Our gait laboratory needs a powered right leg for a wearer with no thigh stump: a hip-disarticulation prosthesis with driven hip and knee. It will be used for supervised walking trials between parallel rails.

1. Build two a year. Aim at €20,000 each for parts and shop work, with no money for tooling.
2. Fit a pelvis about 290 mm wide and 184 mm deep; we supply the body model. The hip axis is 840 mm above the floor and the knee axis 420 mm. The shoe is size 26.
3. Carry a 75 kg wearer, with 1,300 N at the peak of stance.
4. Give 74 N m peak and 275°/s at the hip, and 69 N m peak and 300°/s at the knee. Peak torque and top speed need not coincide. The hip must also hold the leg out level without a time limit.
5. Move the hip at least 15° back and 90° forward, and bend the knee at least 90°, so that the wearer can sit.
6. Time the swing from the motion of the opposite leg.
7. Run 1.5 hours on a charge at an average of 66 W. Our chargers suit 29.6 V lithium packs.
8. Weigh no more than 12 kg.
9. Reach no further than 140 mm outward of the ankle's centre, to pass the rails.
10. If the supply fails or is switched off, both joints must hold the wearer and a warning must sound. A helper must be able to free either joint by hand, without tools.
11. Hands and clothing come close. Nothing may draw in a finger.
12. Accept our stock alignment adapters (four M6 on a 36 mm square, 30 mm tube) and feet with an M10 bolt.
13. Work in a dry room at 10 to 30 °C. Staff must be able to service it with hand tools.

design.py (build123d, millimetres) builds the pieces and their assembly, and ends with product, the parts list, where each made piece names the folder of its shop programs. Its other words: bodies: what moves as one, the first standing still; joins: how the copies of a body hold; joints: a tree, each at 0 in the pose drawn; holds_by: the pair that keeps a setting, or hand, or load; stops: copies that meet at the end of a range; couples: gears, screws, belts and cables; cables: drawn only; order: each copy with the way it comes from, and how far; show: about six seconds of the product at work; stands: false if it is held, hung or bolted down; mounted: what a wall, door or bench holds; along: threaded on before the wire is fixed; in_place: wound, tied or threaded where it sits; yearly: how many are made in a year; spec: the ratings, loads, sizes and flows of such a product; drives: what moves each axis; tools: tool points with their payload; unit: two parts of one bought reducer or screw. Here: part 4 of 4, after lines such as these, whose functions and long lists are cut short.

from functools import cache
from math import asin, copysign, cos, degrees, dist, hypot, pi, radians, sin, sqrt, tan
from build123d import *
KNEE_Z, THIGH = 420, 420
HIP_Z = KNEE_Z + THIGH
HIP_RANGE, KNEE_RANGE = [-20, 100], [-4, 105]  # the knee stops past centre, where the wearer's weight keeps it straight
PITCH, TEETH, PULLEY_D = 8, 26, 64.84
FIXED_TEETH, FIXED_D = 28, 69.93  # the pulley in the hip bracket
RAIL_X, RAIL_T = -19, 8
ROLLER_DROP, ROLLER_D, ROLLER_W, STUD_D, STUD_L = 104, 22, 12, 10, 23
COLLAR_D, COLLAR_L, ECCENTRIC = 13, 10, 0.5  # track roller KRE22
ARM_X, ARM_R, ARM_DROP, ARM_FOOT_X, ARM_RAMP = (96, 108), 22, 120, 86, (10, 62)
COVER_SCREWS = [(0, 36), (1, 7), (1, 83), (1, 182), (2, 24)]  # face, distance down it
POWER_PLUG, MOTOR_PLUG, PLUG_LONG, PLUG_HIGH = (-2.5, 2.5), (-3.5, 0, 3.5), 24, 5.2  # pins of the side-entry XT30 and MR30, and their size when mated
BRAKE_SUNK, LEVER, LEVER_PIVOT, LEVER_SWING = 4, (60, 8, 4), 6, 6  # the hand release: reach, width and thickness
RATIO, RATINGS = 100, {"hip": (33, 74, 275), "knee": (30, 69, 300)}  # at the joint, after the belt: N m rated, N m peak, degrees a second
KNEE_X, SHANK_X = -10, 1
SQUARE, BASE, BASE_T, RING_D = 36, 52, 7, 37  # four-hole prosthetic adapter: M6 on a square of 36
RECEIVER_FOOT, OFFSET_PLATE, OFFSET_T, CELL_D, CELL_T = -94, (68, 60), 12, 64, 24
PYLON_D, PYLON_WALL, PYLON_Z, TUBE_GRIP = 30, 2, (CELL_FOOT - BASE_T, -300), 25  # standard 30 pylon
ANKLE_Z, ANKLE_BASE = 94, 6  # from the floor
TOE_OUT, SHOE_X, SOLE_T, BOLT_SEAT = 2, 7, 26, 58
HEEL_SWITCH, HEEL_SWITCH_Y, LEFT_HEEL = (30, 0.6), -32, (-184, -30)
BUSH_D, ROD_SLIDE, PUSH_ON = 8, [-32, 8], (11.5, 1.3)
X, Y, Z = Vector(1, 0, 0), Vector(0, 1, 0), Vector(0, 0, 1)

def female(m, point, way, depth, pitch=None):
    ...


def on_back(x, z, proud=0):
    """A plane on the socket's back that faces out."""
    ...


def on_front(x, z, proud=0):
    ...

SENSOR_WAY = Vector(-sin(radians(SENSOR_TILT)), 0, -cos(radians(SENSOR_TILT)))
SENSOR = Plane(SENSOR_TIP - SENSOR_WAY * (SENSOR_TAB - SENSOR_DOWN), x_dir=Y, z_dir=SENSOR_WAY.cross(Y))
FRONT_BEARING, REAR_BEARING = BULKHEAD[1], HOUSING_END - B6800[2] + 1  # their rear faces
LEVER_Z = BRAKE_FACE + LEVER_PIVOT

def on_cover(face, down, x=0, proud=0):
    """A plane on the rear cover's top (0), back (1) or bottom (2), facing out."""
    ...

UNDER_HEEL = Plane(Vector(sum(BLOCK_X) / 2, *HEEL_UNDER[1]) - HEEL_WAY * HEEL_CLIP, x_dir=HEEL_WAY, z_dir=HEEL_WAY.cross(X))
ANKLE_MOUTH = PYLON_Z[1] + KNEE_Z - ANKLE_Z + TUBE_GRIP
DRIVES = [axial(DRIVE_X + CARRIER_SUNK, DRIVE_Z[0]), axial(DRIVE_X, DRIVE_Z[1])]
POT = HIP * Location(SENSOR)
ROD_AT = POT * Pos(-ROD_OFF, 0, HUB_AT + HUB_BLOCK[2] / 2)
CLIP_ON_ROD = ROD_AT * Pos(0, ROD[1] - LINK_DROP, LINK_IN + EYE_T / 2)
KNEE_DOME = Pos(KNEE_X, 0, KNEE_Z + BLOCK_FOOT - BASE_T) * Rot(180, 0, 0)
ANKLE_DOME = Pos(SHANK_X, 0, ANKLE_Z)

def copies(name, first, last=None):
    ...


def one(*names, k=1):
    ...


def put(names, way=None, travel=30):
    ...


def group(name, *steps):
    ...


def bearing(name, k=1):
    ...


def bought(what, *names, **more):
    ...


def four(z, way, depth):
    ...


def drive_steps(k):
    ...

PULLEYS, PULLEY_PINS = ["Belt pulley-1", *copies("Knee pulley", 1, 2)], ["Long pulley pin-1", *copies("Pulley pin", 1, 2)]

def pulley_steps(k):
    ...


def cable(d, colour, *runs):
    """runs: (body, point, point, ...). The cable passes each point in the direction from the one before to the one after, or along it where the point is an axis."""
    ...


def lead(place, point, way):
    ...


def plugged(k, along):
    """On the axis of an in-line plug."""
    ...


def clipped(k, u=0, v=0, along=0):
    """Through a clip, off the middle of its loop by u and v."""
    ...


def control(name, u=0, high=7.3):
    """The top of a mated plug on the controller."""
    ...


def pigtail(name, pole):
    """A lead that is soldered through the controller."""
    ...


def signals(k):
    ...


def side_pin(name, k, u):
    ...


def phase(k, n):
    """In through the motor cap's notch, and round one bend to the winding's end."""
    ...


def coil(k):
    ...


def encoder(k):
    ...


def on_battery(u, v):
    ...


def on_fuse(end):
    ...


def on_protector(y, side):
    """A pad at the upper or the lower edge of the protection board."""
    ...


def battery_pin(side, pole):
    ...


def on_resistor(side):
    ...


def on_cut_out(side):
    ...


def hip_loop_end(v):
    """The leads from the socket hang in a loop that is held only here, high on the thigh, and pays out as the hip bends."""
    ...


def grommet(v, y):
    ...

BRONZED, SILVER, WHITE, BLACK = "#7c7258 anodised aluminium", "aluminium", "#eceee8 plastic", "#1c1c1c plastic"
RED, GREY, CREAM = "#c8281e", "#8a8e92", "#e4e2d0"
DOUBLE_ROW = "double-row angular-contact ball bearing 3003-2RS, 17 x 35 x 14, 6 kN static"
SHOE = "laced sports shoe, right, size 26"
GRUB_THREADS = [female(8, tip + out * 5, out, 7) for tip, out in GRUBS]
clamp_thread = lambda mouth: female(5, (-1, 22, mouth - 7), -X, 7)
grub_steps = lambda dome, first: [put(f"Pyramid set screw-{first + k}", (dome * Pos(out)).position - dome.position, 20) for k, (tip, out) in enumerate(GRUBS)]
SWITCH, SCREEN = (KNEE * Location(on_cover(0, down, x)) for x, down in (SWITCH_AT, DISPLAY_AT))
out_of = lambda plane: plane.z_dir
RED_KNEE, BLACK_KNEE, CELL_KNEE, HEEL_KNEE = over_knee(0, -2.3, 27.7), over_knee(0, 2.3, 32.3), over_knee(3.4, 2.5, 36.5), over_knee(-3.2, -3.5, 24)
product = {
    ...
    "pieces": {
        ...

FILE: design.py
        **bought("battery protection board 8S 60 A with thermistor input, heat sink and a charge port fused at 3 A", "Protection board", finish="#4c5a3c plastic", material="FR4", grams=40),
        **bought("in-line fuse holder with fuse 58 V 40 A", "Fuse holder", finish="#2c3030 plastic", material="PA6", grams=20),
        **bought("hook-and-loop strap 38", "Battery strap", finish="black fabric", material="fabric", grams=8),
        # No plug of these three kinds mates with another
        **bought("in-line signal plug and socket without a latch, 3 poles at 2.5", "Plug", finish="#e4e2d0 plastic", material="PA6", grams=4),
        **bought("in-line signal plug and socket without a latch, 2 poles at 2.5", "Heel plug", finish="#e4e2d0 plastic", material="PA6", grams=3),
        **bought("keyed charging plug and shrouded socket, 2 poles at 4.5, 58 V 10 A", "Charge plug", finish="#e4e2d0 plastic", material="PA6", grams=6),
        **bought("insulated bimetal thermal cut-out 20 x 8 x 4, opens at 90 C, 10 A", "Thermal cut-out", finish=WHITE, material="PBT", grams=2),
        **bought("piezo buzzer with its own oscillator, 14 x 7.5, for circuit boards", "Buzzer", finish=BLACK, material="PBT", grams=2),
        **bought("keyed anti-spark plug and socket, 58 V 60 A", "Battery plug", finish="#e4e2d0 plastic", material="PA6", grams=15),
        **bought("side-entry socket XT30PW with its plug, 30 A peak", "Power plug", finish="#e0b020 plastic", material="PA6", grams=3),
        **bought("side-entry socket MR30PW with its plug, 30 A peak", "Motor plug", finish="#e0b020 plastic", material="PA6", grams=4),
        **bought("aluminium-housed wire-wound resistor 4.7 Ohm, 25 W on a heat sink", "Brake resistor", finish="#c8a040 anodised aluminium", material="aluminium", grams=14),
        **bought("polymer sleeve bush 6 x 8 x 14", "Rod bush", finish=BLACK, material="acetal", grams=0.4), **bought("push-on retaining washer for a shaft of 6", "Push-on washer", finish="blackened steel", material="spring steel", grams=0.3),
        **bought("round snap-in rocker switch 20 mm, 36 V 3 A", "Stop switch", finish=BLACK, material="PA6", grams=6),
        **bought("LCD module 8 x 2, I2C, 3.3 V", "Display", finish="#9fb49a plastic", material="glass", grams=12),
        **bought("force-sensing resistor 30 mm", "Heel switch", finish="#30343a plastic", material="PET", grams=1),
        **bought("steel slide for 38 webbing", "Belt slider", finish="#6c6c60 paint", material="steel", grams=14),
        **bought("side-release buckle for 38 webbing", "Belt buckle", finish=BLACK, material="acetal", grams=20),
        **bought("four-hole prosthetic pyramid adapter, titanium", "Knee pyramid", finish="stainless steel", material="titanium", grams=70),
        **bought("four-hole prosthetic pyramid receiver, aluminium", "Pyramid receiver", finish=SILVER, material="aluminium", grams=95, threads=GRUB_THREADS),
        **bought("four-hole prosthetic tube clamp adapter 30, aluminium", "Tube adapter", finish=SILVER, material="aluminium", grams=70, threads=[clamp_thread(BASE_T + TUBE_GRIP)]),
        **bought("prosthetic tube clamp 30 with pyramid receiver, aluminium", "Ankle clamp", finish=SILVER, material="aluminium", grams=65, threads=[*GRUB_THREADS, clamp_thread(ANKLE_MOUTH)]),
        **bought("prosthetic foot adapter M10 with pyramid, titanium", "Foot adapter", finish="stainless steel", material="titanium", grams=65, threads=[female(10, (0, 0, -ANKLE_BASE), Z, 12.5)]),
        **bought("pylon load cell 5 kN with amplifier, 5 V, four-hole faces", "Load cell", finish="#6c7474 paint", material="aluminium", grams=140, threads=four(0, Z, 11) + four(CELL_T, -Z, 11)),
        **bought("prosthetic foot, solid ankle, size 25", "Foot", finish="#d0a078 plastic", material="PA6", grams=420),
        **bought(SHOE, "Shoe upper", finish="#eef0f4 plastic", inside="#5c6068 fabric", material="fabric", grams=130), **bought(SHOE, "Shoe sole", finish="#eef0f4 plastic", material="foam", grams=170),
        **bought("BEARING 6800", "Rotor bearing inner", "Rotor bearing outer"),
        **bought(DOUBLE_ROW, "Medial knee bearing inner", finish="steel", material="steel", grams=18), **bought(DOUBLE_ROW, "Medial knee bearing outer", finish="steel", material="steel", grams=37),
        **bought("BEARING 6004", "Lateral knee bearing inner", "Lateral knee bearing outer"),
        **bought("BEARING 6902", "Medial hip bearing inner", "Medial hip bearing outer"), **bought("BEARING 6903", "Lateral hip bearing inner", "Lateral hip bearing outer"),
        **bought("countersunk brass rivet DIN 661, 5 x 12, set to a round head", "Plate rivet", "Belt rivet", "Sensor rivet", finish="brass", material="brass", grams=2, set=True),
        **bought("ISO2338 4x12", "Upright dowel", "Rail dowel", "Arm dowel", "Frame dowel"), **bought("ISO2338 5x16", "Bracket dowel", "Bar dowel"), **bought("ISO2338 6x16", "Cross bar dowel"),
        **bought("coiled spring pin ISO 8748, 5 x 40", "Hip pin", finish="blackened steel", material="spring steel", grams=4.5), **bought("coiled spring pin ISO 8748, 6 x 40", "Knee pin", finish="blackened steel", material="spring steel", grams=6.5),
        # Every screw in metal goes in with medium thread locker
        **bought("ISO4762 M2.5x6", "Encoder screw"), **bought("ISO4762 M2.5x10", "Encoder guard screw"), **bought("ISO4762 M2.5x12", "Motor cap screw"), **bought("ISO4762 M2.5x16", "Brake screw"),
        **bought("ISO4762 M3x8", "Resistor screw", "Wave end screw"), **bought("ISO7380 M4x10", "Rim screw", finish="blackened steel"),
        **bought("ISO4762 M4x12", "Rail screw", "Nip guard screw"), **bought("ISO4762 M4x14", "Top screw"), **bought("ISO4762 M4x20", "Reducer screw"), **bought("ISO4762 M4x25", "Pylon clamp screw", finish="blackened steel"),
        **bought("ISO4762 M5x12", "Gusset screw"), **bought("ISO4762 M5x16", "Hip pulley screw", "Tube clamp screw"), **bought("ISO4762 M5x14", "Arm screw", "Post screw"), **bought("ISO4762 M5x20", "Upright screw"),
        **bought("ISO4762 M5x30", "Arm clamp screw", "Pulley screw", finish="blackened steel"),
        **bought("ISO4762 M6x20", "Bracket screw"), **bought("ISO4762 M10x40", "Foot bolt"),
        **bought("ISO7380 M3x6", "Board screw", "Shroud screw"), **bought("ISO7380 M3x8", "Cover screw", "Hip cap screw", "Clip screw", "Knee cap screw", finish="blackened steel"), **bought("ISO7380 M4x8", "Guard screw"), **bought("ISO7380 M5x14", "Carrier screw"),
        **bought("ISO10642 M3x10", "Tray screw"), **bought("ISO10642 M4x12", "Cradle screw"), **bought("ISO10642 M4x14", "Shell screw"), **bought("ISO10642 M4x16", "Seat screw", "Bar screw"), **bought("ISO10642 M4x25", "Long bar screw"),
        **bought("ISO10642 M6x16", "Adapter screw"), **bought("ISO10642 M6x20", "Load cell screw"),
        **bought("ISO4026 M3x6", "Hub set screw"), **bought("ISO4026 M4x25", "Knee jack screw"), **bought("ISO4026 M5x40", "Hip jack screw"),
        **bought("ISO4026 M8x12", "Pyramid set screw", finish="blackened steel"),
        **bought("ISO4035 M10x1", "Roller nut"), **bought("ISO7089 M10", "Roller washer"), **bought("ISO4035 M10x0.75", "Potentiometer nut"),
        **bought("MAGNET 6x2.5", "Magnet"),  # magnetised across its diameter
        **bought("STANDOFF M3x6", "Standoff"), **bought("CLINCH M3", "Clinch nut")},
    "bodies": {
        "pelvis": one("Socket shell"),
        "thigh": [*one("Hip arm", "Hip shaft", "Hip pin", "Medial hip bearing inner", "Lateral hip bearing inner", "Top plate", "Roller post", "Roller stud", "Roller washer", "Roller nut", "Outer plate", "Inner plate",
                       "Medial knee bearing outer", "Lateral knee bearing outer", "Magnet cup", "Harness clip", "Lead clip", "Loop clip", "Lower edging", "Upper edging", "Grommet",
                       "Hip jack screw", "Knee jack screw", "Encoder guard", "Hip belt", "Knee belt", "Board tray", "Controller board", "Rear cover", "Front cover", "Window blister", "Display", "Stop switch",
                       "Arm clamp screw", "Cross bar", "Stop bar", "Nip guard", "Hip nip guard", "Hip gusset", "Brake resistor", "Thermal cut-out", "Buzzer"),
                  "Magnet-3", "Encoder board-4", "Harness clip-3", *copies("Clip screw", 6, 7),
                  *(c for name in ("Arm dowel", "Frame dowel", "Post screw", "Bar dowel", "Cross bar dowel", "Long bar screw", "Bumper", "Motor housing", "Shaft seal", "Stator", "Motor cap", "Reducer case", "Drive carrier",
                                   "Encoder board", "Encoder guard screw", "Driver board", "Reducer O-ring", "Preload washer", "Clip screw", "Brake", "Power plug", "Motor plug", "Resistor screw") for c in copies(name, 1, 2)),
                  *(c for name, count in (("Arm screw", 4), ("Top screw", 6), ("Gusset screw", 5), ("Bar screw", 6), ("Rotor bearing outer", 4), ("Motor cap screw", 8), ("Reducer screw", 16), ("Carrier screw", 8), ("Encoder screw", 4),
                                          ("Standoff", 12), ("Clinch nut", 4), ("Tray screw", 4), ("Board screw", 12), ("Cover screw", 14), ("Nip guard screw", 4), ("Brake screw", 6)) for c in copies(name, 1, count))],
        "shank": [*one("Knee block", "Knee cap", "Knee shaft", "Knee spacer", "Knee pyramid", "Pyramid receiver", "Offset plate", "Load cell", "Tube adapter", "Pylon", "Ankle clamp", "Shank guard", "Battery cradle",
                       "Battery", "Battery strap", "Fuse holder", "Protection board", "Foot adapter", "Foot", "Foot bolt", "Shoe sole", "Shoe upper", "Heel switch", "Medial knee bearing inner", "Lateral knee bearing inner"),
                  "Magnet-4", "Magnet cup-2", "Knee pulley-2", "Pulley pin-2", *copies("Pulley flange", 5, 6), *copies("Pulley screw", 13, 18), "Charge plug-1", "Battery plug-1", "Harness clip-2", "Lead clip-3", *copies("Clip screw", 4, 5),
                  *(c for name in ("Knee pin", "Knee cap screw", "Tube clamp screw", "Pylon clamp", "Pylon clamp screw", "Guard screw", "Cradle screw") for c in copies(name, 1, 2)),
                  *copies("Adapter screw", 1, 12), *copies("Pyramid set screw", 1, 8), *copies("Load cell screw", 1, 4)],
        "hip output": [*one("Flexspline", "Pulley spacer", "Belt pulley", "Long pulley pin"), *copies("Pulley flange", 1, 2), *copies("Pulley screw", 1, 6)],
        "knee output": ["Flexspline-2", "Knee pulley-1", "Pulley pin-1", *copies("Pulley flange", 3, 4), *copies("Pulley screw", 7, 12)],
        **{f"{name} rotor": [*one("Rotor shaft", "Rotor", "Wave generator", "Wave key", "Wave end washer", "Wave end screw", "Brake disc", "Magnet", k=k), *copies("Rotor bearing inner", 2 * k - 1, 2 * k)] for k, name in ((1, "hip"), (2, "knee"))},
        "hip release": ["Release lever-1"], "knee release": ["Release lever-2"],
        "roller": one("Roller"),
        "sensor arm": one("Sensor hub", "Potentiometer shaft", "Hub set screw", "Rod bush"),
        "sensor rod": [*one("Sensor rod", "Sensor link"), *copies("Push-on washer", 1, 2)],
        "knee clip": ["Knee clip-1", "Push-on washer-3"]},
    "joins": [
        ["Socket filler-1", "Socket shell-1", "glue"], ["Seat pad-1", "Socket shell-1", "glue"], ["Belt slider-1", "Waist belt-1", "clamp"],
        ["Belt buckle-1", "Waist belt-1", "sew"], ["Side pad-1", "Backing plate-1", "glue"],
        *([c, "Back plate-1", "stake"] for c in copies("Plate rivet", 1, 7)), *([c, "Waist belt-1", "stake"] for c in copies("Belt rivet", 1, 2)), *([c, "Sensor bracket-1", "stake"] for c in copies("Sensor rivet", 1, 2)),
        *([c, "Waist belt-1", "sew"] for c in copies("Strap tab", 1, 2)), ["Battery plug-1", "Battery strap-1", "glue"], ["Charge plug-1", "Battery cradle-1", "glue"],
        ["Plug-2", "Sensor bracket-1", "glue"], ["Thermal cut-out-1", "Brake resistor-1", "glue"], ["Buzzer-1", "Controller board-1", "solder"],
        ["Sensor link-1", "Sensor rod-1", "glue"], ["Rod bush-1", "Sensor hub-1", "press"], *([f"Push-on washer-{k}", on, "press"] for k, on in enumerate(one("Sensor rod", "Sensor rod", "Knee clip"), 1)),
        ["Rail dowel-1", "Seat plate-1", "press"], *([c, "Upright-1", "press"] for c in copies("Bracket dowel", 1, 2) + copies("Upright dowel", 1, 2)), *([c, "Hip arm-1", "press"] for c in [*copies("Arm dowel", 1, 2), "Hip pin-1"]),
        ["Hip arm-1", "Hip shaft-1", "clamp"], ["Bumper-1", "Stop bar-1", "glue"], ["Bumper-2", "Cross bar-1", "glue"], *([c, "Stance rail-1", "glue"] for c in copies("Hip bumper", 1, 2)),
        ["Frame dowel-1", "Inner plate-1", "press"], ["Frame dowel-2", "Outer plate-1", "press"], *([c, "Knee block-1", "press"] for c in copies("Knee pin", 1, 2)),
        *([f"{name} hip bearing {ring}-1", seat_in, "press"] for name in ("Medial", "Lateral") for ring, seat_in in (("inner", "Hip shaft-1"), ("outer", "Hip bracket-1"))),
        *([f"{name} knee bearing {ring}-1", seat_in, "press"] for name, plate in (("Medial", "Inner plate-1"), ("Lateral", "Outer plate-1")) for ring, seat_in in (("inner", "Knee shaft-1"), ("outer", plate))),
        *(join for k in (1, 2) for join in ([f"Stator-{k}", f"Motor housing-{k}", "glue"], [f"Rotor-{k}", f"Rotor shaft-{k}", "glue"], [f"Magnet-{k}", f"Rotor shaft-{k}", "glue"],
                                            [f"Shaft seal-{k}", f"Motor housing-{k}", "press"], [f"Rotor bearing outer-{2 * k - 1}", f"Motor housing-{k}", "glue"],
                                            [f"Rotor bearing inner-{2 * k - 1}", f"Rotor shaft-{k}", "press"], [f"Rotor bearing inner-{2 * k}", f"Rotor shaft-{k}", "press"], [f"Bar dowel-{k}", "Stop bar-1", "press"], [f"Cross bar dowel-{k}", "Cross bar-1", "press"],
                                            [f"Power plug-{k}", f"Driver board-{k}", "solder"], [f"Motor plug-{k}", f"Driver board-{k}", "solder"], [f"Pylon clamp-{k}", "Pylon-1", "clamp"])),
        ["Magnet-3", "Magnet cup-1", "glue"], ["Magnet cup-1", "Hip shaft-1", "glue"], ["Magnet-4", "Magnet cup-2", "glue"], ["Magnet cup-2", "Knee shaft-1", "glue"],
        *([pin, pulley, "press"] for pin, pulley in zip(PULLEY_PINS, PULLEYS)),
        *([c, "Board tray-1", "press"] for c in copies("Standoff", 1, 12) + copies("Clinch nut", 1, 4)),
        ["Window blister-1", "Rear cover-1", "glue"], ["Display-1", "Rear cover-1", "glue"], ["Stop switch-1", "Rear cover-1", "snap"],
        ["Tube adapter-1", "Pylon-1", "clamp"], ["Ankle clamp-1", "Pylon-1", "clamp"],
        ["Battery strap-1", "Battery-1", "tie"], ["Battery strap-1", "Battery cradle-1", "glue"],  # the strap closes on itself by hook and loop
        ["Fuse holder-1", "Battery cradle-1", "glue"], ["Protection board-1", "Battery cradle-1", "glue"], ["Heel switch-1", "Foot-1", "glue"]],
    "joints": [
        {"name": "hip", "type": "hinge", "on": "pelvis", "moves": "thigh", "at": [sum(ARM_X) / 2, 0, HIP_Z], "axis": [1, 0, 0], "range": HIP_RANGE},
        {"name": "knee", "type": "hinge", "on": "thigh", "moves": "shank", "at": [KNEE_X, 0, KNEE_Z], "axis": [-1, 0, 0], "range": KNEE_RANGE},
        *({"name": f"{name} {part}", "type": "hinge", "on": "thigh", "moves": f"{name} {part}", "at": list((place * Pos(0, 0, z)).position), "axis": [-1, 0, 0]}
          for name, place in zip(("hip", "knee"), DRIVES) for part, z in (("output", 10), ("rotor", FRONT_BEARING))),
        *({"name": f"{name} release", "type": "hinge", "on": "thigh", "moves": f"{name} release", "at": list((place * Pos(0, 0, LEVER_Z)).position), "axis": [0, 0, -1], "range": [0, LEVER_SWING], "holds_by": "hand"}
          for name, place in zip(("hip", "knee"), DRIVES)),
        {"name": "roller", "type": "hinge", "on": "thigh", "moves": "roller", "at": [RAIL_X, ECCENTRIC, HIP_Z - ROLLER_DROP], "axis": [1, 0, 0]},
        {"name": "left hip sensor", "type": "hinge", "on": "pelvis", "moves": "sensor arm", "at": list(POT.position), "axis": list(SENSOR.z_dir), "range": [-25, 100], "holds_by": "hand"},
        {"name": "rod", "type": "turn-slide", "on": "sensor arm", "moves": "sensor rod", "at": list(ROD_AT.position), "axis": list(-SENSOR_WAY), "range": ROD_SLIDE, "holds_by": "load"},
        {"name": "knee clip", "type": "hinge", "on": "sensor rod", "moves": "knee clip", "at": list(CLIP_ON_ROD.position), "axis": list(SENSOR.z_dir)}],
    "stops": [*({"joint": "hip", "at": at, "between": ["Roller-1", f"Hip bumper-{k}"]} for k, at in enumerate(HIP_RANGE, 1)), *({"joint": "knee", "at": at, "between": ["Knee block-1", f"Bumper-{k}"]} for k, at in enumerate(KNEE_RANGE, 1)),
              *({"joint": f"{name} release", "at": at, "between": one("Release lever", "Brake", k=k)} for k, name in ((1, "hip"), (2, "knee")) for at in (0, LEVER_SWING)),
              *({"joint": "rod.slide", "at": at, "between": [f"Push-on washer-{k}", "Sensor hub-1"]} for k, at in enumerate(ROD_SLIDE, 1))],
    "couples": [
        # The hip pulley stands still on the pelvis, and the drive's pulley climbs round it
        {"follows": "hip output", "drive": "hip", "ratio": FIXED_TEETH / TEETH, "between": ["Belt pulley-1", "Hip pulley-1"], "belt": "Hip belt-1"},
        {"follows": "knee output", "drive": "knee", "between": copies("Knee pulley", 1, 2), "belt": "Knee belt-1"},
        *({"follows": f"{name} rotor", "drive": f"{name} output", "ratio": -RATIO, "between": one("Wave generator", "Flexspline", k=k), "unit": True} for k, name in ((1, "hip"), (2, "knee")))],
    "drives": [{"joint": name, "by": one("Stator", "Rotor", k=k), "rated": rated, "peak": peak, "speed": speed, "brake": True} for k, (name, (rated, peak, speed)) in enumerate(RATINGS.items(), 1)],
    "tools": [{"on": "Foot-1", "at": [SHANK_X, 0, 0], "payload_kg": 0}],
    "stands": False, "mounted": one("Socket shell", "Socket wing"),
    # Rails: 29.6 V (33.6 V full) 40 A from the battery, through protection board, fuse and anti-spark plug to the controller, in 4 mm2; from there to each driver through a 20 A fuse, in 2 mm2.
    # Behind a 2 A fuse and the stop switch: both brakes, the drivers' gate supply, and 5 V 0.5 A and 3.3 V 0.3 A from the controller's regulators.
    # Hip and knee motor, 19 A peak: three leads of 1.5 mm2 each from its driver, which has a signal lead from the controller. When the wearer back-drives a joint, its current is held to 9 A, which spares belt and reducer.
    # Hip and knee brake, 24 V 5 W: a lead each from a pulsed output of the controller. Above 35.5 V a chopper lays the brake resistor on the rail, through a slow 2.5 A fuse and the thermal cut-out.
    # The stop switch takes the gate supply from both bridges and the current from both brakes; so do a flat battery and a blown main fuse. A transistor across each 20 A fuse drops both brakes when it blows.
    # The brakes then hold 75 N m at the hip and 70 at the knee, with the reducers' friction: that is 1300 N on a knee bent 15 degrees, or 800 N at 25. Bent further, it yields against that torque.
    # A buzzer warns of a low battery or a fault; when the supply fails it sounds by itself, from a storage capacitor. Each brake's release lever frees its joint by hand. There is no fan.
    # Motor and joint encoders, display, left hip potentiometer, heel switches (3.3 V) and load cell (5 V, fused): one lead each to the controller.
    # A broken, shorted or unplugged potentiometer lead reads outside 0.25 to 3.05 V: the controller then starts no stride, straightens the knee and sounds the buzzer. Over the hip's last 15 degrees it limits speed and current.
    "cables": [
        # Battery to fuse, protection board and plug; balance and thermistor lead; charge lead
        cable(4.5, RED, ("shank", on_battery(16, 10), (71, 5, 320), on_fuse(1))),
        cable(4.5, RED, ("shank", on_fuse(0), (95, -3, 222), (114, -22, 207), (108, -31, 176), (89, -44, 168), (76, -52, 190), (71, -47, 228), battery_pin(-1, 1))),
        cable(4.5, "black", ("shank", on_battery(16, 26), (68, 29, 320), (89, 31, 306), (82, 31, 258), on_protector(19, 1))),
        cable(4.5, "black", ("shank", on_protector(19, -1), (98, 11, 147), (117, -4, 163), (123, -14, 196), (110, -36, 216), (84, -55, 212), (64, -51, 228), battery_pin(-1, -1))),
        cable(4, "black", ("shank", on_battery(7, 22), (45, 35, 317), (50, 52, 307), (62, 51, 267), (86, 32, 248), on_protector(12, 1))),
        cable(2.5, RED, ("shank", plugged(4, -18), (18, -47, 168), (30, -52, 150), (60, -48, 141), (80, -26, 148), on_protector(-19, -1))),
        # Plug over the knee to the controller; stop switch
        cable(4.5, RED, ("shank", battery_pin(1, 1), (59, -38, 326), (40, -8, 350), (28, 9, 370), *RED_KNEE[0]),
              ("thigh", *RED_KNEE[1], (36, -47, 444), (52, -61, 456), (60, -68, 476), clipped(1, -2.3), (59, -72, 536), (47, -67, 555), (28, -65, 566), (16, -69, 591), pigtail("battery", 1))),
        cable(4.5, "black", ("shank", battery_pin(1, -1), (53, -33, 324), (37, -2, 348), (31, 14, 370), *BLACK_KNEE[0]),
              ("thigh", *BLACK_KNEE[1], (40, -43, 443), (55, -55, 456), (60, -62, 477), clipped(1, 2.3), (60, -62, 543), (47, -67, 563), (29, -70, 575), (24, -68, 594), pigtail("battery", -1))),
        cable(1.5, RED, ("thigh", lead(SWITCH, (2.4, -3.5, -20), X), (-28, -64, 679), (0, -74, 679), (31, -75, 664), (39, -69, 636), control("switch", -0.7))),
        cable(1.5, RED, ("thigh", lead(SWITCH, (2.4, 3.5, -20), X), (-28, -59, 681), (0, -72, 682), (32, -75, 666), (44, -68, 638), control("switch", 0.8))),
        # Controller to drivers and to the brake resistor
        cable(3.2, RED, ("thigh", pigtail("hip power", 1), (27, -61, 610), (29, -63, 600), side_pin("power", 1, POWER_PLUG[0]))),
        cable(3.2, "black", ("thigh", pigtail("hip power", -1), (34, -61, 610), (35, -63, 600), side_pin("power", 1, POWER_PLUG[1]))),
        cable(3.2, RED, ("thigh", pigtail("knee power", 1), (8, -68, 610), (12, -75, 590), (20, -73, 562), (28, -60, 542), side_pin("power", 2, POWER_PLUG[0]))),
        cable(3.2, "black", ("thigh", pigtail("knee power", -1), (-2, -70, 616), (10, -79, 606), (17, -76, 585), (25, -74, 558), (33, -61, 542), side_pin("power", 2, POWER_PLUG[1]))),
        cable(3, "#b8c8e0", ("thigh", control("hip signals"), (-24, -73, 626), (12, -74, 632), (35, -75, 634), (50, -66, 630), (64, -69, 612), (69, -67, 570), (52, -67, 541), (29, -72, 540), (9, -72, 542), signals(1))),
        cable(3, "black", ("thigh", control("knee signals"), (-18, -73, 594), (7, -69, 578), (31, -75, 582), (48, -68, 589), (72, -62, 597), (83, -59, 585), (73, -62, 572), (48, -67, 576), (34, -75, 568), (23, -75, 530), (4, -72, 496), signals(2))),
        cable(2, CREAM, ("thigh", control("resistor", -2, 16.5), (-9, -78, 612), (-10, -76, 640), (-14, -73, 672), (-16, -56, 686), (-24, -32, 691), on_cut_out(1))),
        cable(2, CREAM, ("thigh", on_cut_out(-1), (-31, -21, 692), (-29, -22, 698), on_resistor(-1))),
        cable(2, CREAM, ("thigh", control("resistor", 2, 16.5), (-6, -80, 612), (-7, -77, 640), (-11, -73, 674), (-13, -54, 686), (-18, -10, 686), (-26, 16, 690), on_resistor(1))),
        # Drivers to motors, controller to brakes
        cable(2.5, "black", ("thigh", side_pin("phases", 1, MOTOR_PLUG[0]), (-32, -66, 598), (-27, -74, 617), (-26, -75, 658), (-28, -63, 676), (-30, -45, 676), (-31, -39, 656), (-31, -38, 644), *phase(1, 1))),
        cable(2.5, "black", ("thigh", side_pin("phases", 1, MOTOR_PLUG[1]), (-27, -64, 595), (-20, -76, 616), (-20, -75, 660), (-20, -65, 676), (-22, -46, 677), (-24, -41, 658), (-26, -40, 641), *phase(1, 0))),
        cable(2.5, "black", ("thigh", side_pin("phases", 1, MOTOR_PLUG[2]), (-22, -60, 595), (-15, -69, 614), (-16, -72, 660), (-17, -62, 676), (-18, -44, 676), (-21, -37, 660), (-25, -36, 646), *phase(1, 2))),
        cable(2.5, "black", ("thigh", side_pin("phases", 2, MOTOR_PLUG[0]), (-34, -64, 530), (-33, -74, 520), (-30, -65, 494), (-28, -50, 476), (-29, -37, 486), (-32, -37, 512), *phase(2, 0))),
        cable(2.5, "black", ("thigh", side_pin("phases", 2, MOTOR_PLUG[1]), (-31, -63, 530), (-29, -73, 522), (-25, -66, 494), (-23, -51, 476), (-24, -37, 485), (-27, -38, 515), *phase(2, 1))),
        cable(2.5, "black", ("thigh", side_pin("phases", 2, MOTOR_PLUG[2]), (-27, -63, 530), (-24, -73, 522), (-20, -66, 494), (-18, -51, 476), (-19, -37, 485), (-24, -40, 518), *phase(2, 2))),
        cable(2, CREAM, ("thigh", control("hip brake"), (-40, -68, 620), (-40, -69, 650), (-36, -65, 670), (-36, -48, 675), (-39, -36, 661), (-38, -33, 642), coil(1))),
        cable(2, CREAM, ("thigh", control("knee brake"), (-34, -69, 608), (-40, -71, 580), (-40, -68, 511), (-35, -59, 486), (-34, -47, 476), (-35, -38, 487), (-39, -35, 514), coil(2))),
        # Encoders and display
        cable(2.5, GREY, ("thigh", encoder(1), (-48, 1, 664), (-38, -27, 675), (-30, -50, 683), (-28, -67, 680), (-24, -69, 669), control("hip motor"))),
        cable(2.5, GREY, ("thigh", encoder(2), (-50, 2, 552), (-42, -24, 580), (-40, -39, 630), (-35, -40, 668), (-32, -56, 676), (-33, -69, 663), control("knee motor"))),
        cable(2.5, GREY, ("thigh", encoder(4), (-57, 7, 447), (-55.5, 21, 454), (-49.5, 27, 463), (-46, 25, 481), (-43, 8, 490), (-43, -26, 498), (-42, -40, 540), (-43, -41, 600), (-42, -38, 663), (-40, -49, 675), (-41, -68, 665), (-37, -70, 646), control("knee joint"))),
        cable(2.5, "black", ("pelvis", encoder(3), (50, -4, 814), clipped(3, along=5), clipped(3, along=-5), (57, -12, 774), (60, -45, 766), (60, -85, 776), (60, -102, 754)),
              ("thigh", (57, -85, 727), (60, -62, 704), clipped(2, along=5), clipped(2, along=-5), (55, -63, 667), (48, -68, 663), (30, -72, 669), (0, -72, 668), control("hip joint"))),
        cable(2.5, GREY, ("thigh", lead(SCREEN, (0, 9.5, -11), Z), (18, -50, 680), (12, -65, 677), (6, -67, 669), control("display"))),
        # Left hip sensor, down the back of the thigh
        cable(2.5, "#b85a30", ("pelvis", lead(POT, (0, 6, -17), Z), (-319, -4, 858), (-311, -3, 874), (-297, 0, 881), plugged(3, -18))),
        cable(2.5, "#7a4a30", ("pelvis", plugged(3, 18), (-270, -20, 944), (-250, -72, 944), (-205, -106, 961), (-174, -111, 976), (-156, -114, 993), (-140, -116, 975), plugged(1, 18))),

        cable(3.5, "#b04030", ("pelvis", plugged(1, -18), (-64, -116, 921), (-47, -118, 905), (-40, -118, 840), (-42, -116, 790)),
              ("thigh", (-60, -90, 700), (-59, -86, 600), (-50, -86, 500), (-20, -70, 478), (30, -63, 468), (54, -72, 474), (58, -83, 499), (58, -92, 536), (58, -77, 575), *hip_loop_end(-1.75), (55, -69, 634), (48, -66, 648), (25, -73, 658), control("left hip"))),
        # Left heel switch
        cable(2.5, "#3c8078", ("pelvis", (LEFT_HEEL[0] + 15, LEFT_HEEL[1], 0.5), (-150, -30, 20), (-152, -36, 110), (-194, -55, 178), (-228, -62, 260), (-231, -70, 368), (-205, -68, 425), (-129, -62, 452), (-88, -96, 520), (-76, -100, 600), (-108, -100, 690), (-126, -110, 790), plugged(2, -18))),
        cable(3.5, "#a83828", ("pelvis", plugged(2, 18), (-94, -124, 917), (-56, -126, 899), (-24, -118, 838), (-36, -114, 790)),
              ("thigh", (-52, -88, 690), (-40, -86, 600), (-14, -84, 530), (16, -80, 480), (43, -73, 446), (65, -72, 462), (63, -84, 499), (63, -92, 534), (62, -77, 575), *hip_loop_end(1.75), (59, -67, 642), (49, -68, 654), (31, -71, 661), control("left heel"))),
        # Load cell, right heel switch and the data lead
        cable(2.5, "#3c8078", ("shank", (24, -20, 302), (24, -35, 319), (-9, -41, 327), (-42, -26, 335), (-37, -23, 361), (-30, -31, 373), clipped(4, along=-5), clipped(4, along=5), (13, -38, 377), (21, -22, 374), (29, -2, 375), (31, 8, 383), *CELL_KNEE[0]),
              ("thigh", *CELL_KNEE[1], (42, -43, 439), (59, -56, 453), (68, -74, 488), (68, -84, 520), (30, -89, 556), (9, -92, 562), grommet(1.1, -2), grommet(1.1, 4), (2, -66, 572), (4, -69, 598), (13, -78, 629), (29, -70, 650), control("load cell"))),
        cable(1.2, "black", ("shank", (1.5, -47, 25.7), (1, -56, 28), (0.8, -58.7, 40), (1, -57, 60), (0, -50, 86), (-26, -23, 127), (-29, -18, 200), (-24, -30, 268), (2, -36, 298), (24, -33, 324), (29, -4, 350), (25, 13, 371), *HEEL_KNEE[0]),
              ("thigh", *HEEL_KNEE[1], (37, -46, 449), (52, -58, 462), (57, -64, 480), clipped(1, -3.4, -3.2), (56, -68, 540), (46, -67, 584), (39, -68, 612), (37, -67, 638), control("right heel"))),
        cable(2, "#e09040", ("thigh", control("data"), (28, -71, 635), (14, -76, 618), (-2, -70, 590), (-4, -66, 566), grommet(-1.3, 4), grommet(-1.3, -2), (9, -93, 559), (40, -90, 552), (76, -76, 515), (80, -62, 420)),
              ("pelvis", (88, -66, 200), (96, -66, 70), (119, -74, 1))),
    ],
    "order": [
        *drive_steps(1), *drive_steps(2), *map(pulley_steps, (1, 2, 3)),
        *(group(f"driver {k}", put(f"Driver board-{k}"), put(one("Power plug", "Motor plug", k=k), -Y)) for k in (1, 2)),
        group("controller", put("Controller board"), put("Buzzer", -Y)),
        group("tray", put("Board tray"), put(copies("Standoff", 1, 12), Y), put(copies("Clinch nut", 1, 2), -X, 10), put(copies("Clinch nut", 3, 4), X, 10),
              put("@controller", -Y), put("@driver 1", -Y), put("@driver 2", -Y), put(copies("Board screw", 1, 12), -Y)),
        group("stop bar", put("Stop bar"), put("Bumper-1", -Z), put("Bar dowel-1", -X), put("Bar dowel-2", X)),
        group("cross bar", put("Cross bar"), put("Bumper-2", -Y), put("Cross bar dowel-1", -X), put("Cross bar dowel-2", X)),
        group("block", put("Knee block"), put("Harness clip-2", X), put("Clip screw-5", X), put("Lead clip-3", out_of(UNDER_HEEL)), put("Clip screw-4", out_of(UNDER_HEEL))),
        group("inner side", put("Inner plate"), put(bearing("Medial knee bearing"), X), put("Frame dowel-1", Z)),
        group("thigh top", put("Top plate"), put("Roller post", Z), put(copies("Post screw", 1, 2), -Z), put("Brake resistor", -Z), put(copies("Resistor screw", 1, 2), -Z), put("Thermal cut-out", -Z),
              put(one("Roller stud", "Roller"), -X, 40), put("Roller washer", X, 20), put("Roller nut", X, 20), put("Hip nip guard", Z), put(copies("Nip guard screw", 3, 4), Z, 100)),
        group("hip shaft", put("Hip shaft"), put("Magnet cup-1", -X), put("Magnet-3", -X)), group("knee shaft", put("Knee shaft"), put("Magnet cup-2", -X), put("Magnet-4", -X)),
        group("hip pulley", put("Hip pulley"), put("Hip belt", X)), group("arm", put("Hip arm"), put(copies("Arm dowel", 1, 2), -Z)),
        # The shaft is pressed in while the medial bearing's inner ring can still be backed, before the encoder covers it
        group("hip", put("Hip bracket"), put(bearing("Medial hip bearing"), X, 70), {"put": ["@hip pulley"], "path": [[1.6, 0, 0], [0, 0, -80]]}, put(copies("Hip pulley screw", 1, 6), -X),
              put("@arm", -Z, 70), put("@hip shaft", X, 80), put("Hip pin", -Y, 60), put("Arm clamp screw", -Y, 50), put(bearing("Lateral hip bearing"), X), put("Hip cap", X), put(copies("Hip cap screw", 1, 3), X),
              put("Encoder board-3", -X), put(copies("Encoder screw", 5, 6), -X)),
        group("rear cover", put("Rear cover"), put("Window blister", -Y), put("Grommet", -Y), put("Display", -out_of(on_cover(0, 0))), put("Stop switch", out_of(on_cover(0, 0)))),
        group("leg", put("Outer plate"), put(bearing("Lateral knee bearing"), -X), put("Frame dowel-2", Z), put(one("Lower edging", "Upper edging"), X), put("Harness clip-3", -X), put("Clip screw-6", -X),
              put("@drive 1", -X, 60), put("@drive 2", -X, 60), put(copies("Carrier screw", 1, 8), X),
              put("@knee shaft", X, 120), put("Knee spacer", -X, 100), put("@block", -X, 90), put(copies("Knee pin", 1, 2), -Y, 60),
              put("@cross bar", -X, 100), put("@stop bar", -X, 110), put(copies("Long bar screw", 1, 2) + copies("Bar screw", 1, 2), X), put("Knee cap", Y, 60), put(copies("Knee cap screw", 1, 2), Y), put("@tray", -Y, 60), put(copies("Tray screw", 1, 2), X),
              put("@inner side", -X), put(copies("Bar screw", 3, 6), -X), put(copies("Tray screw", 3, 4), -X),
              put("Encoder board-4", -X), put("Encoder guard", -X), put(copies("Encoder guard screw", 1, 2), -X),
              put("@thigh top", Z), put(copies("Top screw", 1, 6), Z), put("Hip jack screw", Z, 60), put("Knee jack screw", -Z),
              put("Hip gusset", X, 70), put(copies("Gusset screw", 1, 2), Z), put(copies("Gusset screw", 3, 5), X, 45),
              put("Pulley spacer", X), put([f"Pulley flange-{k}" for k in (1, 3, 5)], X),
              {"put": ["@hip"], "path": [[0, 0, 7], [70, 0, 0]]}, put(copies("Arm screw", 1, 4), -Z),
              put("Knee belt", X), *(put(f"@pulley {k}", X) for k in (1, 2, 3)), put(copies("Pulley screw", 1, 18), X, 45),
              put("Nip guard", X, 45), put(copies("Nip guard screw", 1, 2), X, 45),
              put(one("Harness clip", "Lead clip", "Loop clip"), X), put([*copies("Clip screw", 1, 2), "Clip screw-7"], X),
              put("Knee pyramid", -Z), put(copies("Adapter screw", 1, 4), -Z),
              put("@rear cover", -Y, 140), *(put(f"Cover screw-{k + 1}", out_of(on_cover(face, 0)), 15) for k, (face, down) in enumerate(COVER_SCREWS)), put(copies("Cover screw", 6, 8), -X),
              put("Front cover", Y), put(copies("Cover screw", 9, 14), Y)),
        group("foot", put("Foot"), put("Foot adapter", Z), put("Foot bolt", -Z, 80), put("Heel switch-1", -Z), put("Shoe sole", -Z), {"put": ["Shoe upper-1"], "in_place": "tied"}),
        group("shank", put("Load cell"), put("Offset plate", Z), put(copies("Load cell screw", 1, 4), Z), put("Pyramid receiver", Z), put(copies("Adapter screw", 5, 8), Z, 50),
              put("Tube adapter", -Z), put(copies("Adapter screw", 9, 12), -Z, 50), put("Pylon", -Z, 40), put("Tube clamp screw-1", -X),
              put("Pylon clamp-1", -Z, 150), put("Pylon clamp-2", -Z, 60), put(copies("Pylon clamp screw", 1, 2), -Y, 35), put("Ankle clamp", -Z, 40), put("Tube clamp screw-2", X),
              put("Shank guard", Y, 60), put(copies("Guard screw", 1, 2), -X), put("Battery cradle", X), put(copies("Cradle screw", 1, 2), X, 60),
              put("Battery", Z, 150), {"put": ["Battery strap-1"], "in_place": "wound"}, put("Fuse holder", Z, 60), put("Protection board", X), put(one("Charge plug", "Battery plug"), -Y)),
        group("link", put("Sensor link"), put("Knee clip", SENSOR.z_dir), put("Push-on washer-3", -SENSOR.z_dir)), group("rod", put("Sensor rod"), put("@link", SENSOR_WAY), put("Push-on washer-2", -SENSOR_WAY, 100)),
        group("sensor arm", put("Sensor hub"), put("Rod bush", -SENSOR_WAY), put("@rod", SENSOR_WAY, 60), put("Push-on washer-1", -SENSOR_WAY)),
        group("sensor", put("Sensor bracket"), put(one("Potentiometer", "Potentiometer shaft"), -SENSOR.z_dir), put("Potentiometer nut", SENSOR.z_dir),
              put("@sensor arm", SENSOR.z_dir, 15), put("Hub set screw-1", Y)),
        group("rail", put("Stance rail"), put(copies("Hip bumper", 1, 2), X), put("Medial shroud", -X), put(copies("Shroud screw", 1, 2), -X), put("Lateral shroud", X), put(copies("Shroud screw", 3, 4), X, 40)),
        group("seat", put("Upright"), put(copies("Upright dowel", 1, 2), -Z), put(copies("Bracket dowel", 1, 2), X), put("Seat plate", -Z), put(copies("Upright screw", 1, 4), -Z),
              put("Rail dowel", -Z), put("@rail", -Z, 100), put(copies("Rail screw", 1, 3), Z), put("Rim screw", -Y), put("Lead clip-2", X), put("Clip screw-3", X), put("Socket filler", -X, 130)),
        put("Socket shell"), put("@seat", X, 130), put("Backing plate", -X), put(copies("Shell screw", 1, 4), -X), put(copies("Seat screw", 1, 2), Z), put("Seat pad", Z), put("Side pad", -X),
        put("Back plate", -Y), put(copies("Plate rivet", 1, 4), -out_of(on_back(0, 0))), put("Socket wing", -on_back(-200, 0).x_dir, 60), put(copies("Plate rivet", 5, 7), -out_of(on_back(-200, 0))),
        put("@sensor", -X), {"put": ["Waist belt-1"], "in_place": "wound"}, {"put": ["Belt slider-1", "Belt buckle-1"], "along": "Waist belt-1"}, put(copies("Strap tab", 1, 2), Z),
        put(copies("Belt rivet", 1, 2), -out_of(on_front(0, 0))), put(copies("Sensor rivet", 1, 2), X),
        put("@leg", X, 120), put(copies("Bracket screw", 1, 4), X, 70),
        put("@shank", -Z), *grub_steps(KNEE_DOME, 1), put("@foot", -Z, 50), *grub_steps(ANKLE_DOME, 5),
        put(one("Plug", "Heel plug"), -Y), put("Plug-2", -X), put("Heel switch-2", Z)],
    "show": [{"move": {"hip": 38, "knee": 68, "left hip sensor": -14}, "seconds": 0.8}, {"move": {"hip": 28, "knee": -4, "left hip sensor": -18}, "seconds": 0.6},
             {"move": {"hip": 0, "knee": -4, "left hip sensor": 18}, "seconds": 0.7}, {"move": {"hip": -18, "knee": 62, "left hip sensor": 28}, "seconds": 0.7},
             {"move": {"hip": 40, "knee": 85, "left hip sensor": -10}, "seconds": 0.7}, {"move": {"hip": 90, "knee": 95, "left hip sensor": 0}, "seconds": 1},
             {"move": {"hip": 70, "knee": 10}, "seconds": 0.8}, {"move": {"hip": 0, "knee": 0}, "seconds": 1}],
    "spec": {"grams": 10950, "volts": 29.6, "watts": 66, "run_hours": 1.5,
             "loads": [{"on": "Foot-1", "newtons": 1300, "way": [0, 0, 1], "at": [SHANK_X, 0, SOLE_T]}, *({"joint": name, "newton_metres": peak} for name, (rated, peak, speed) in RATINGS.items())]},
}
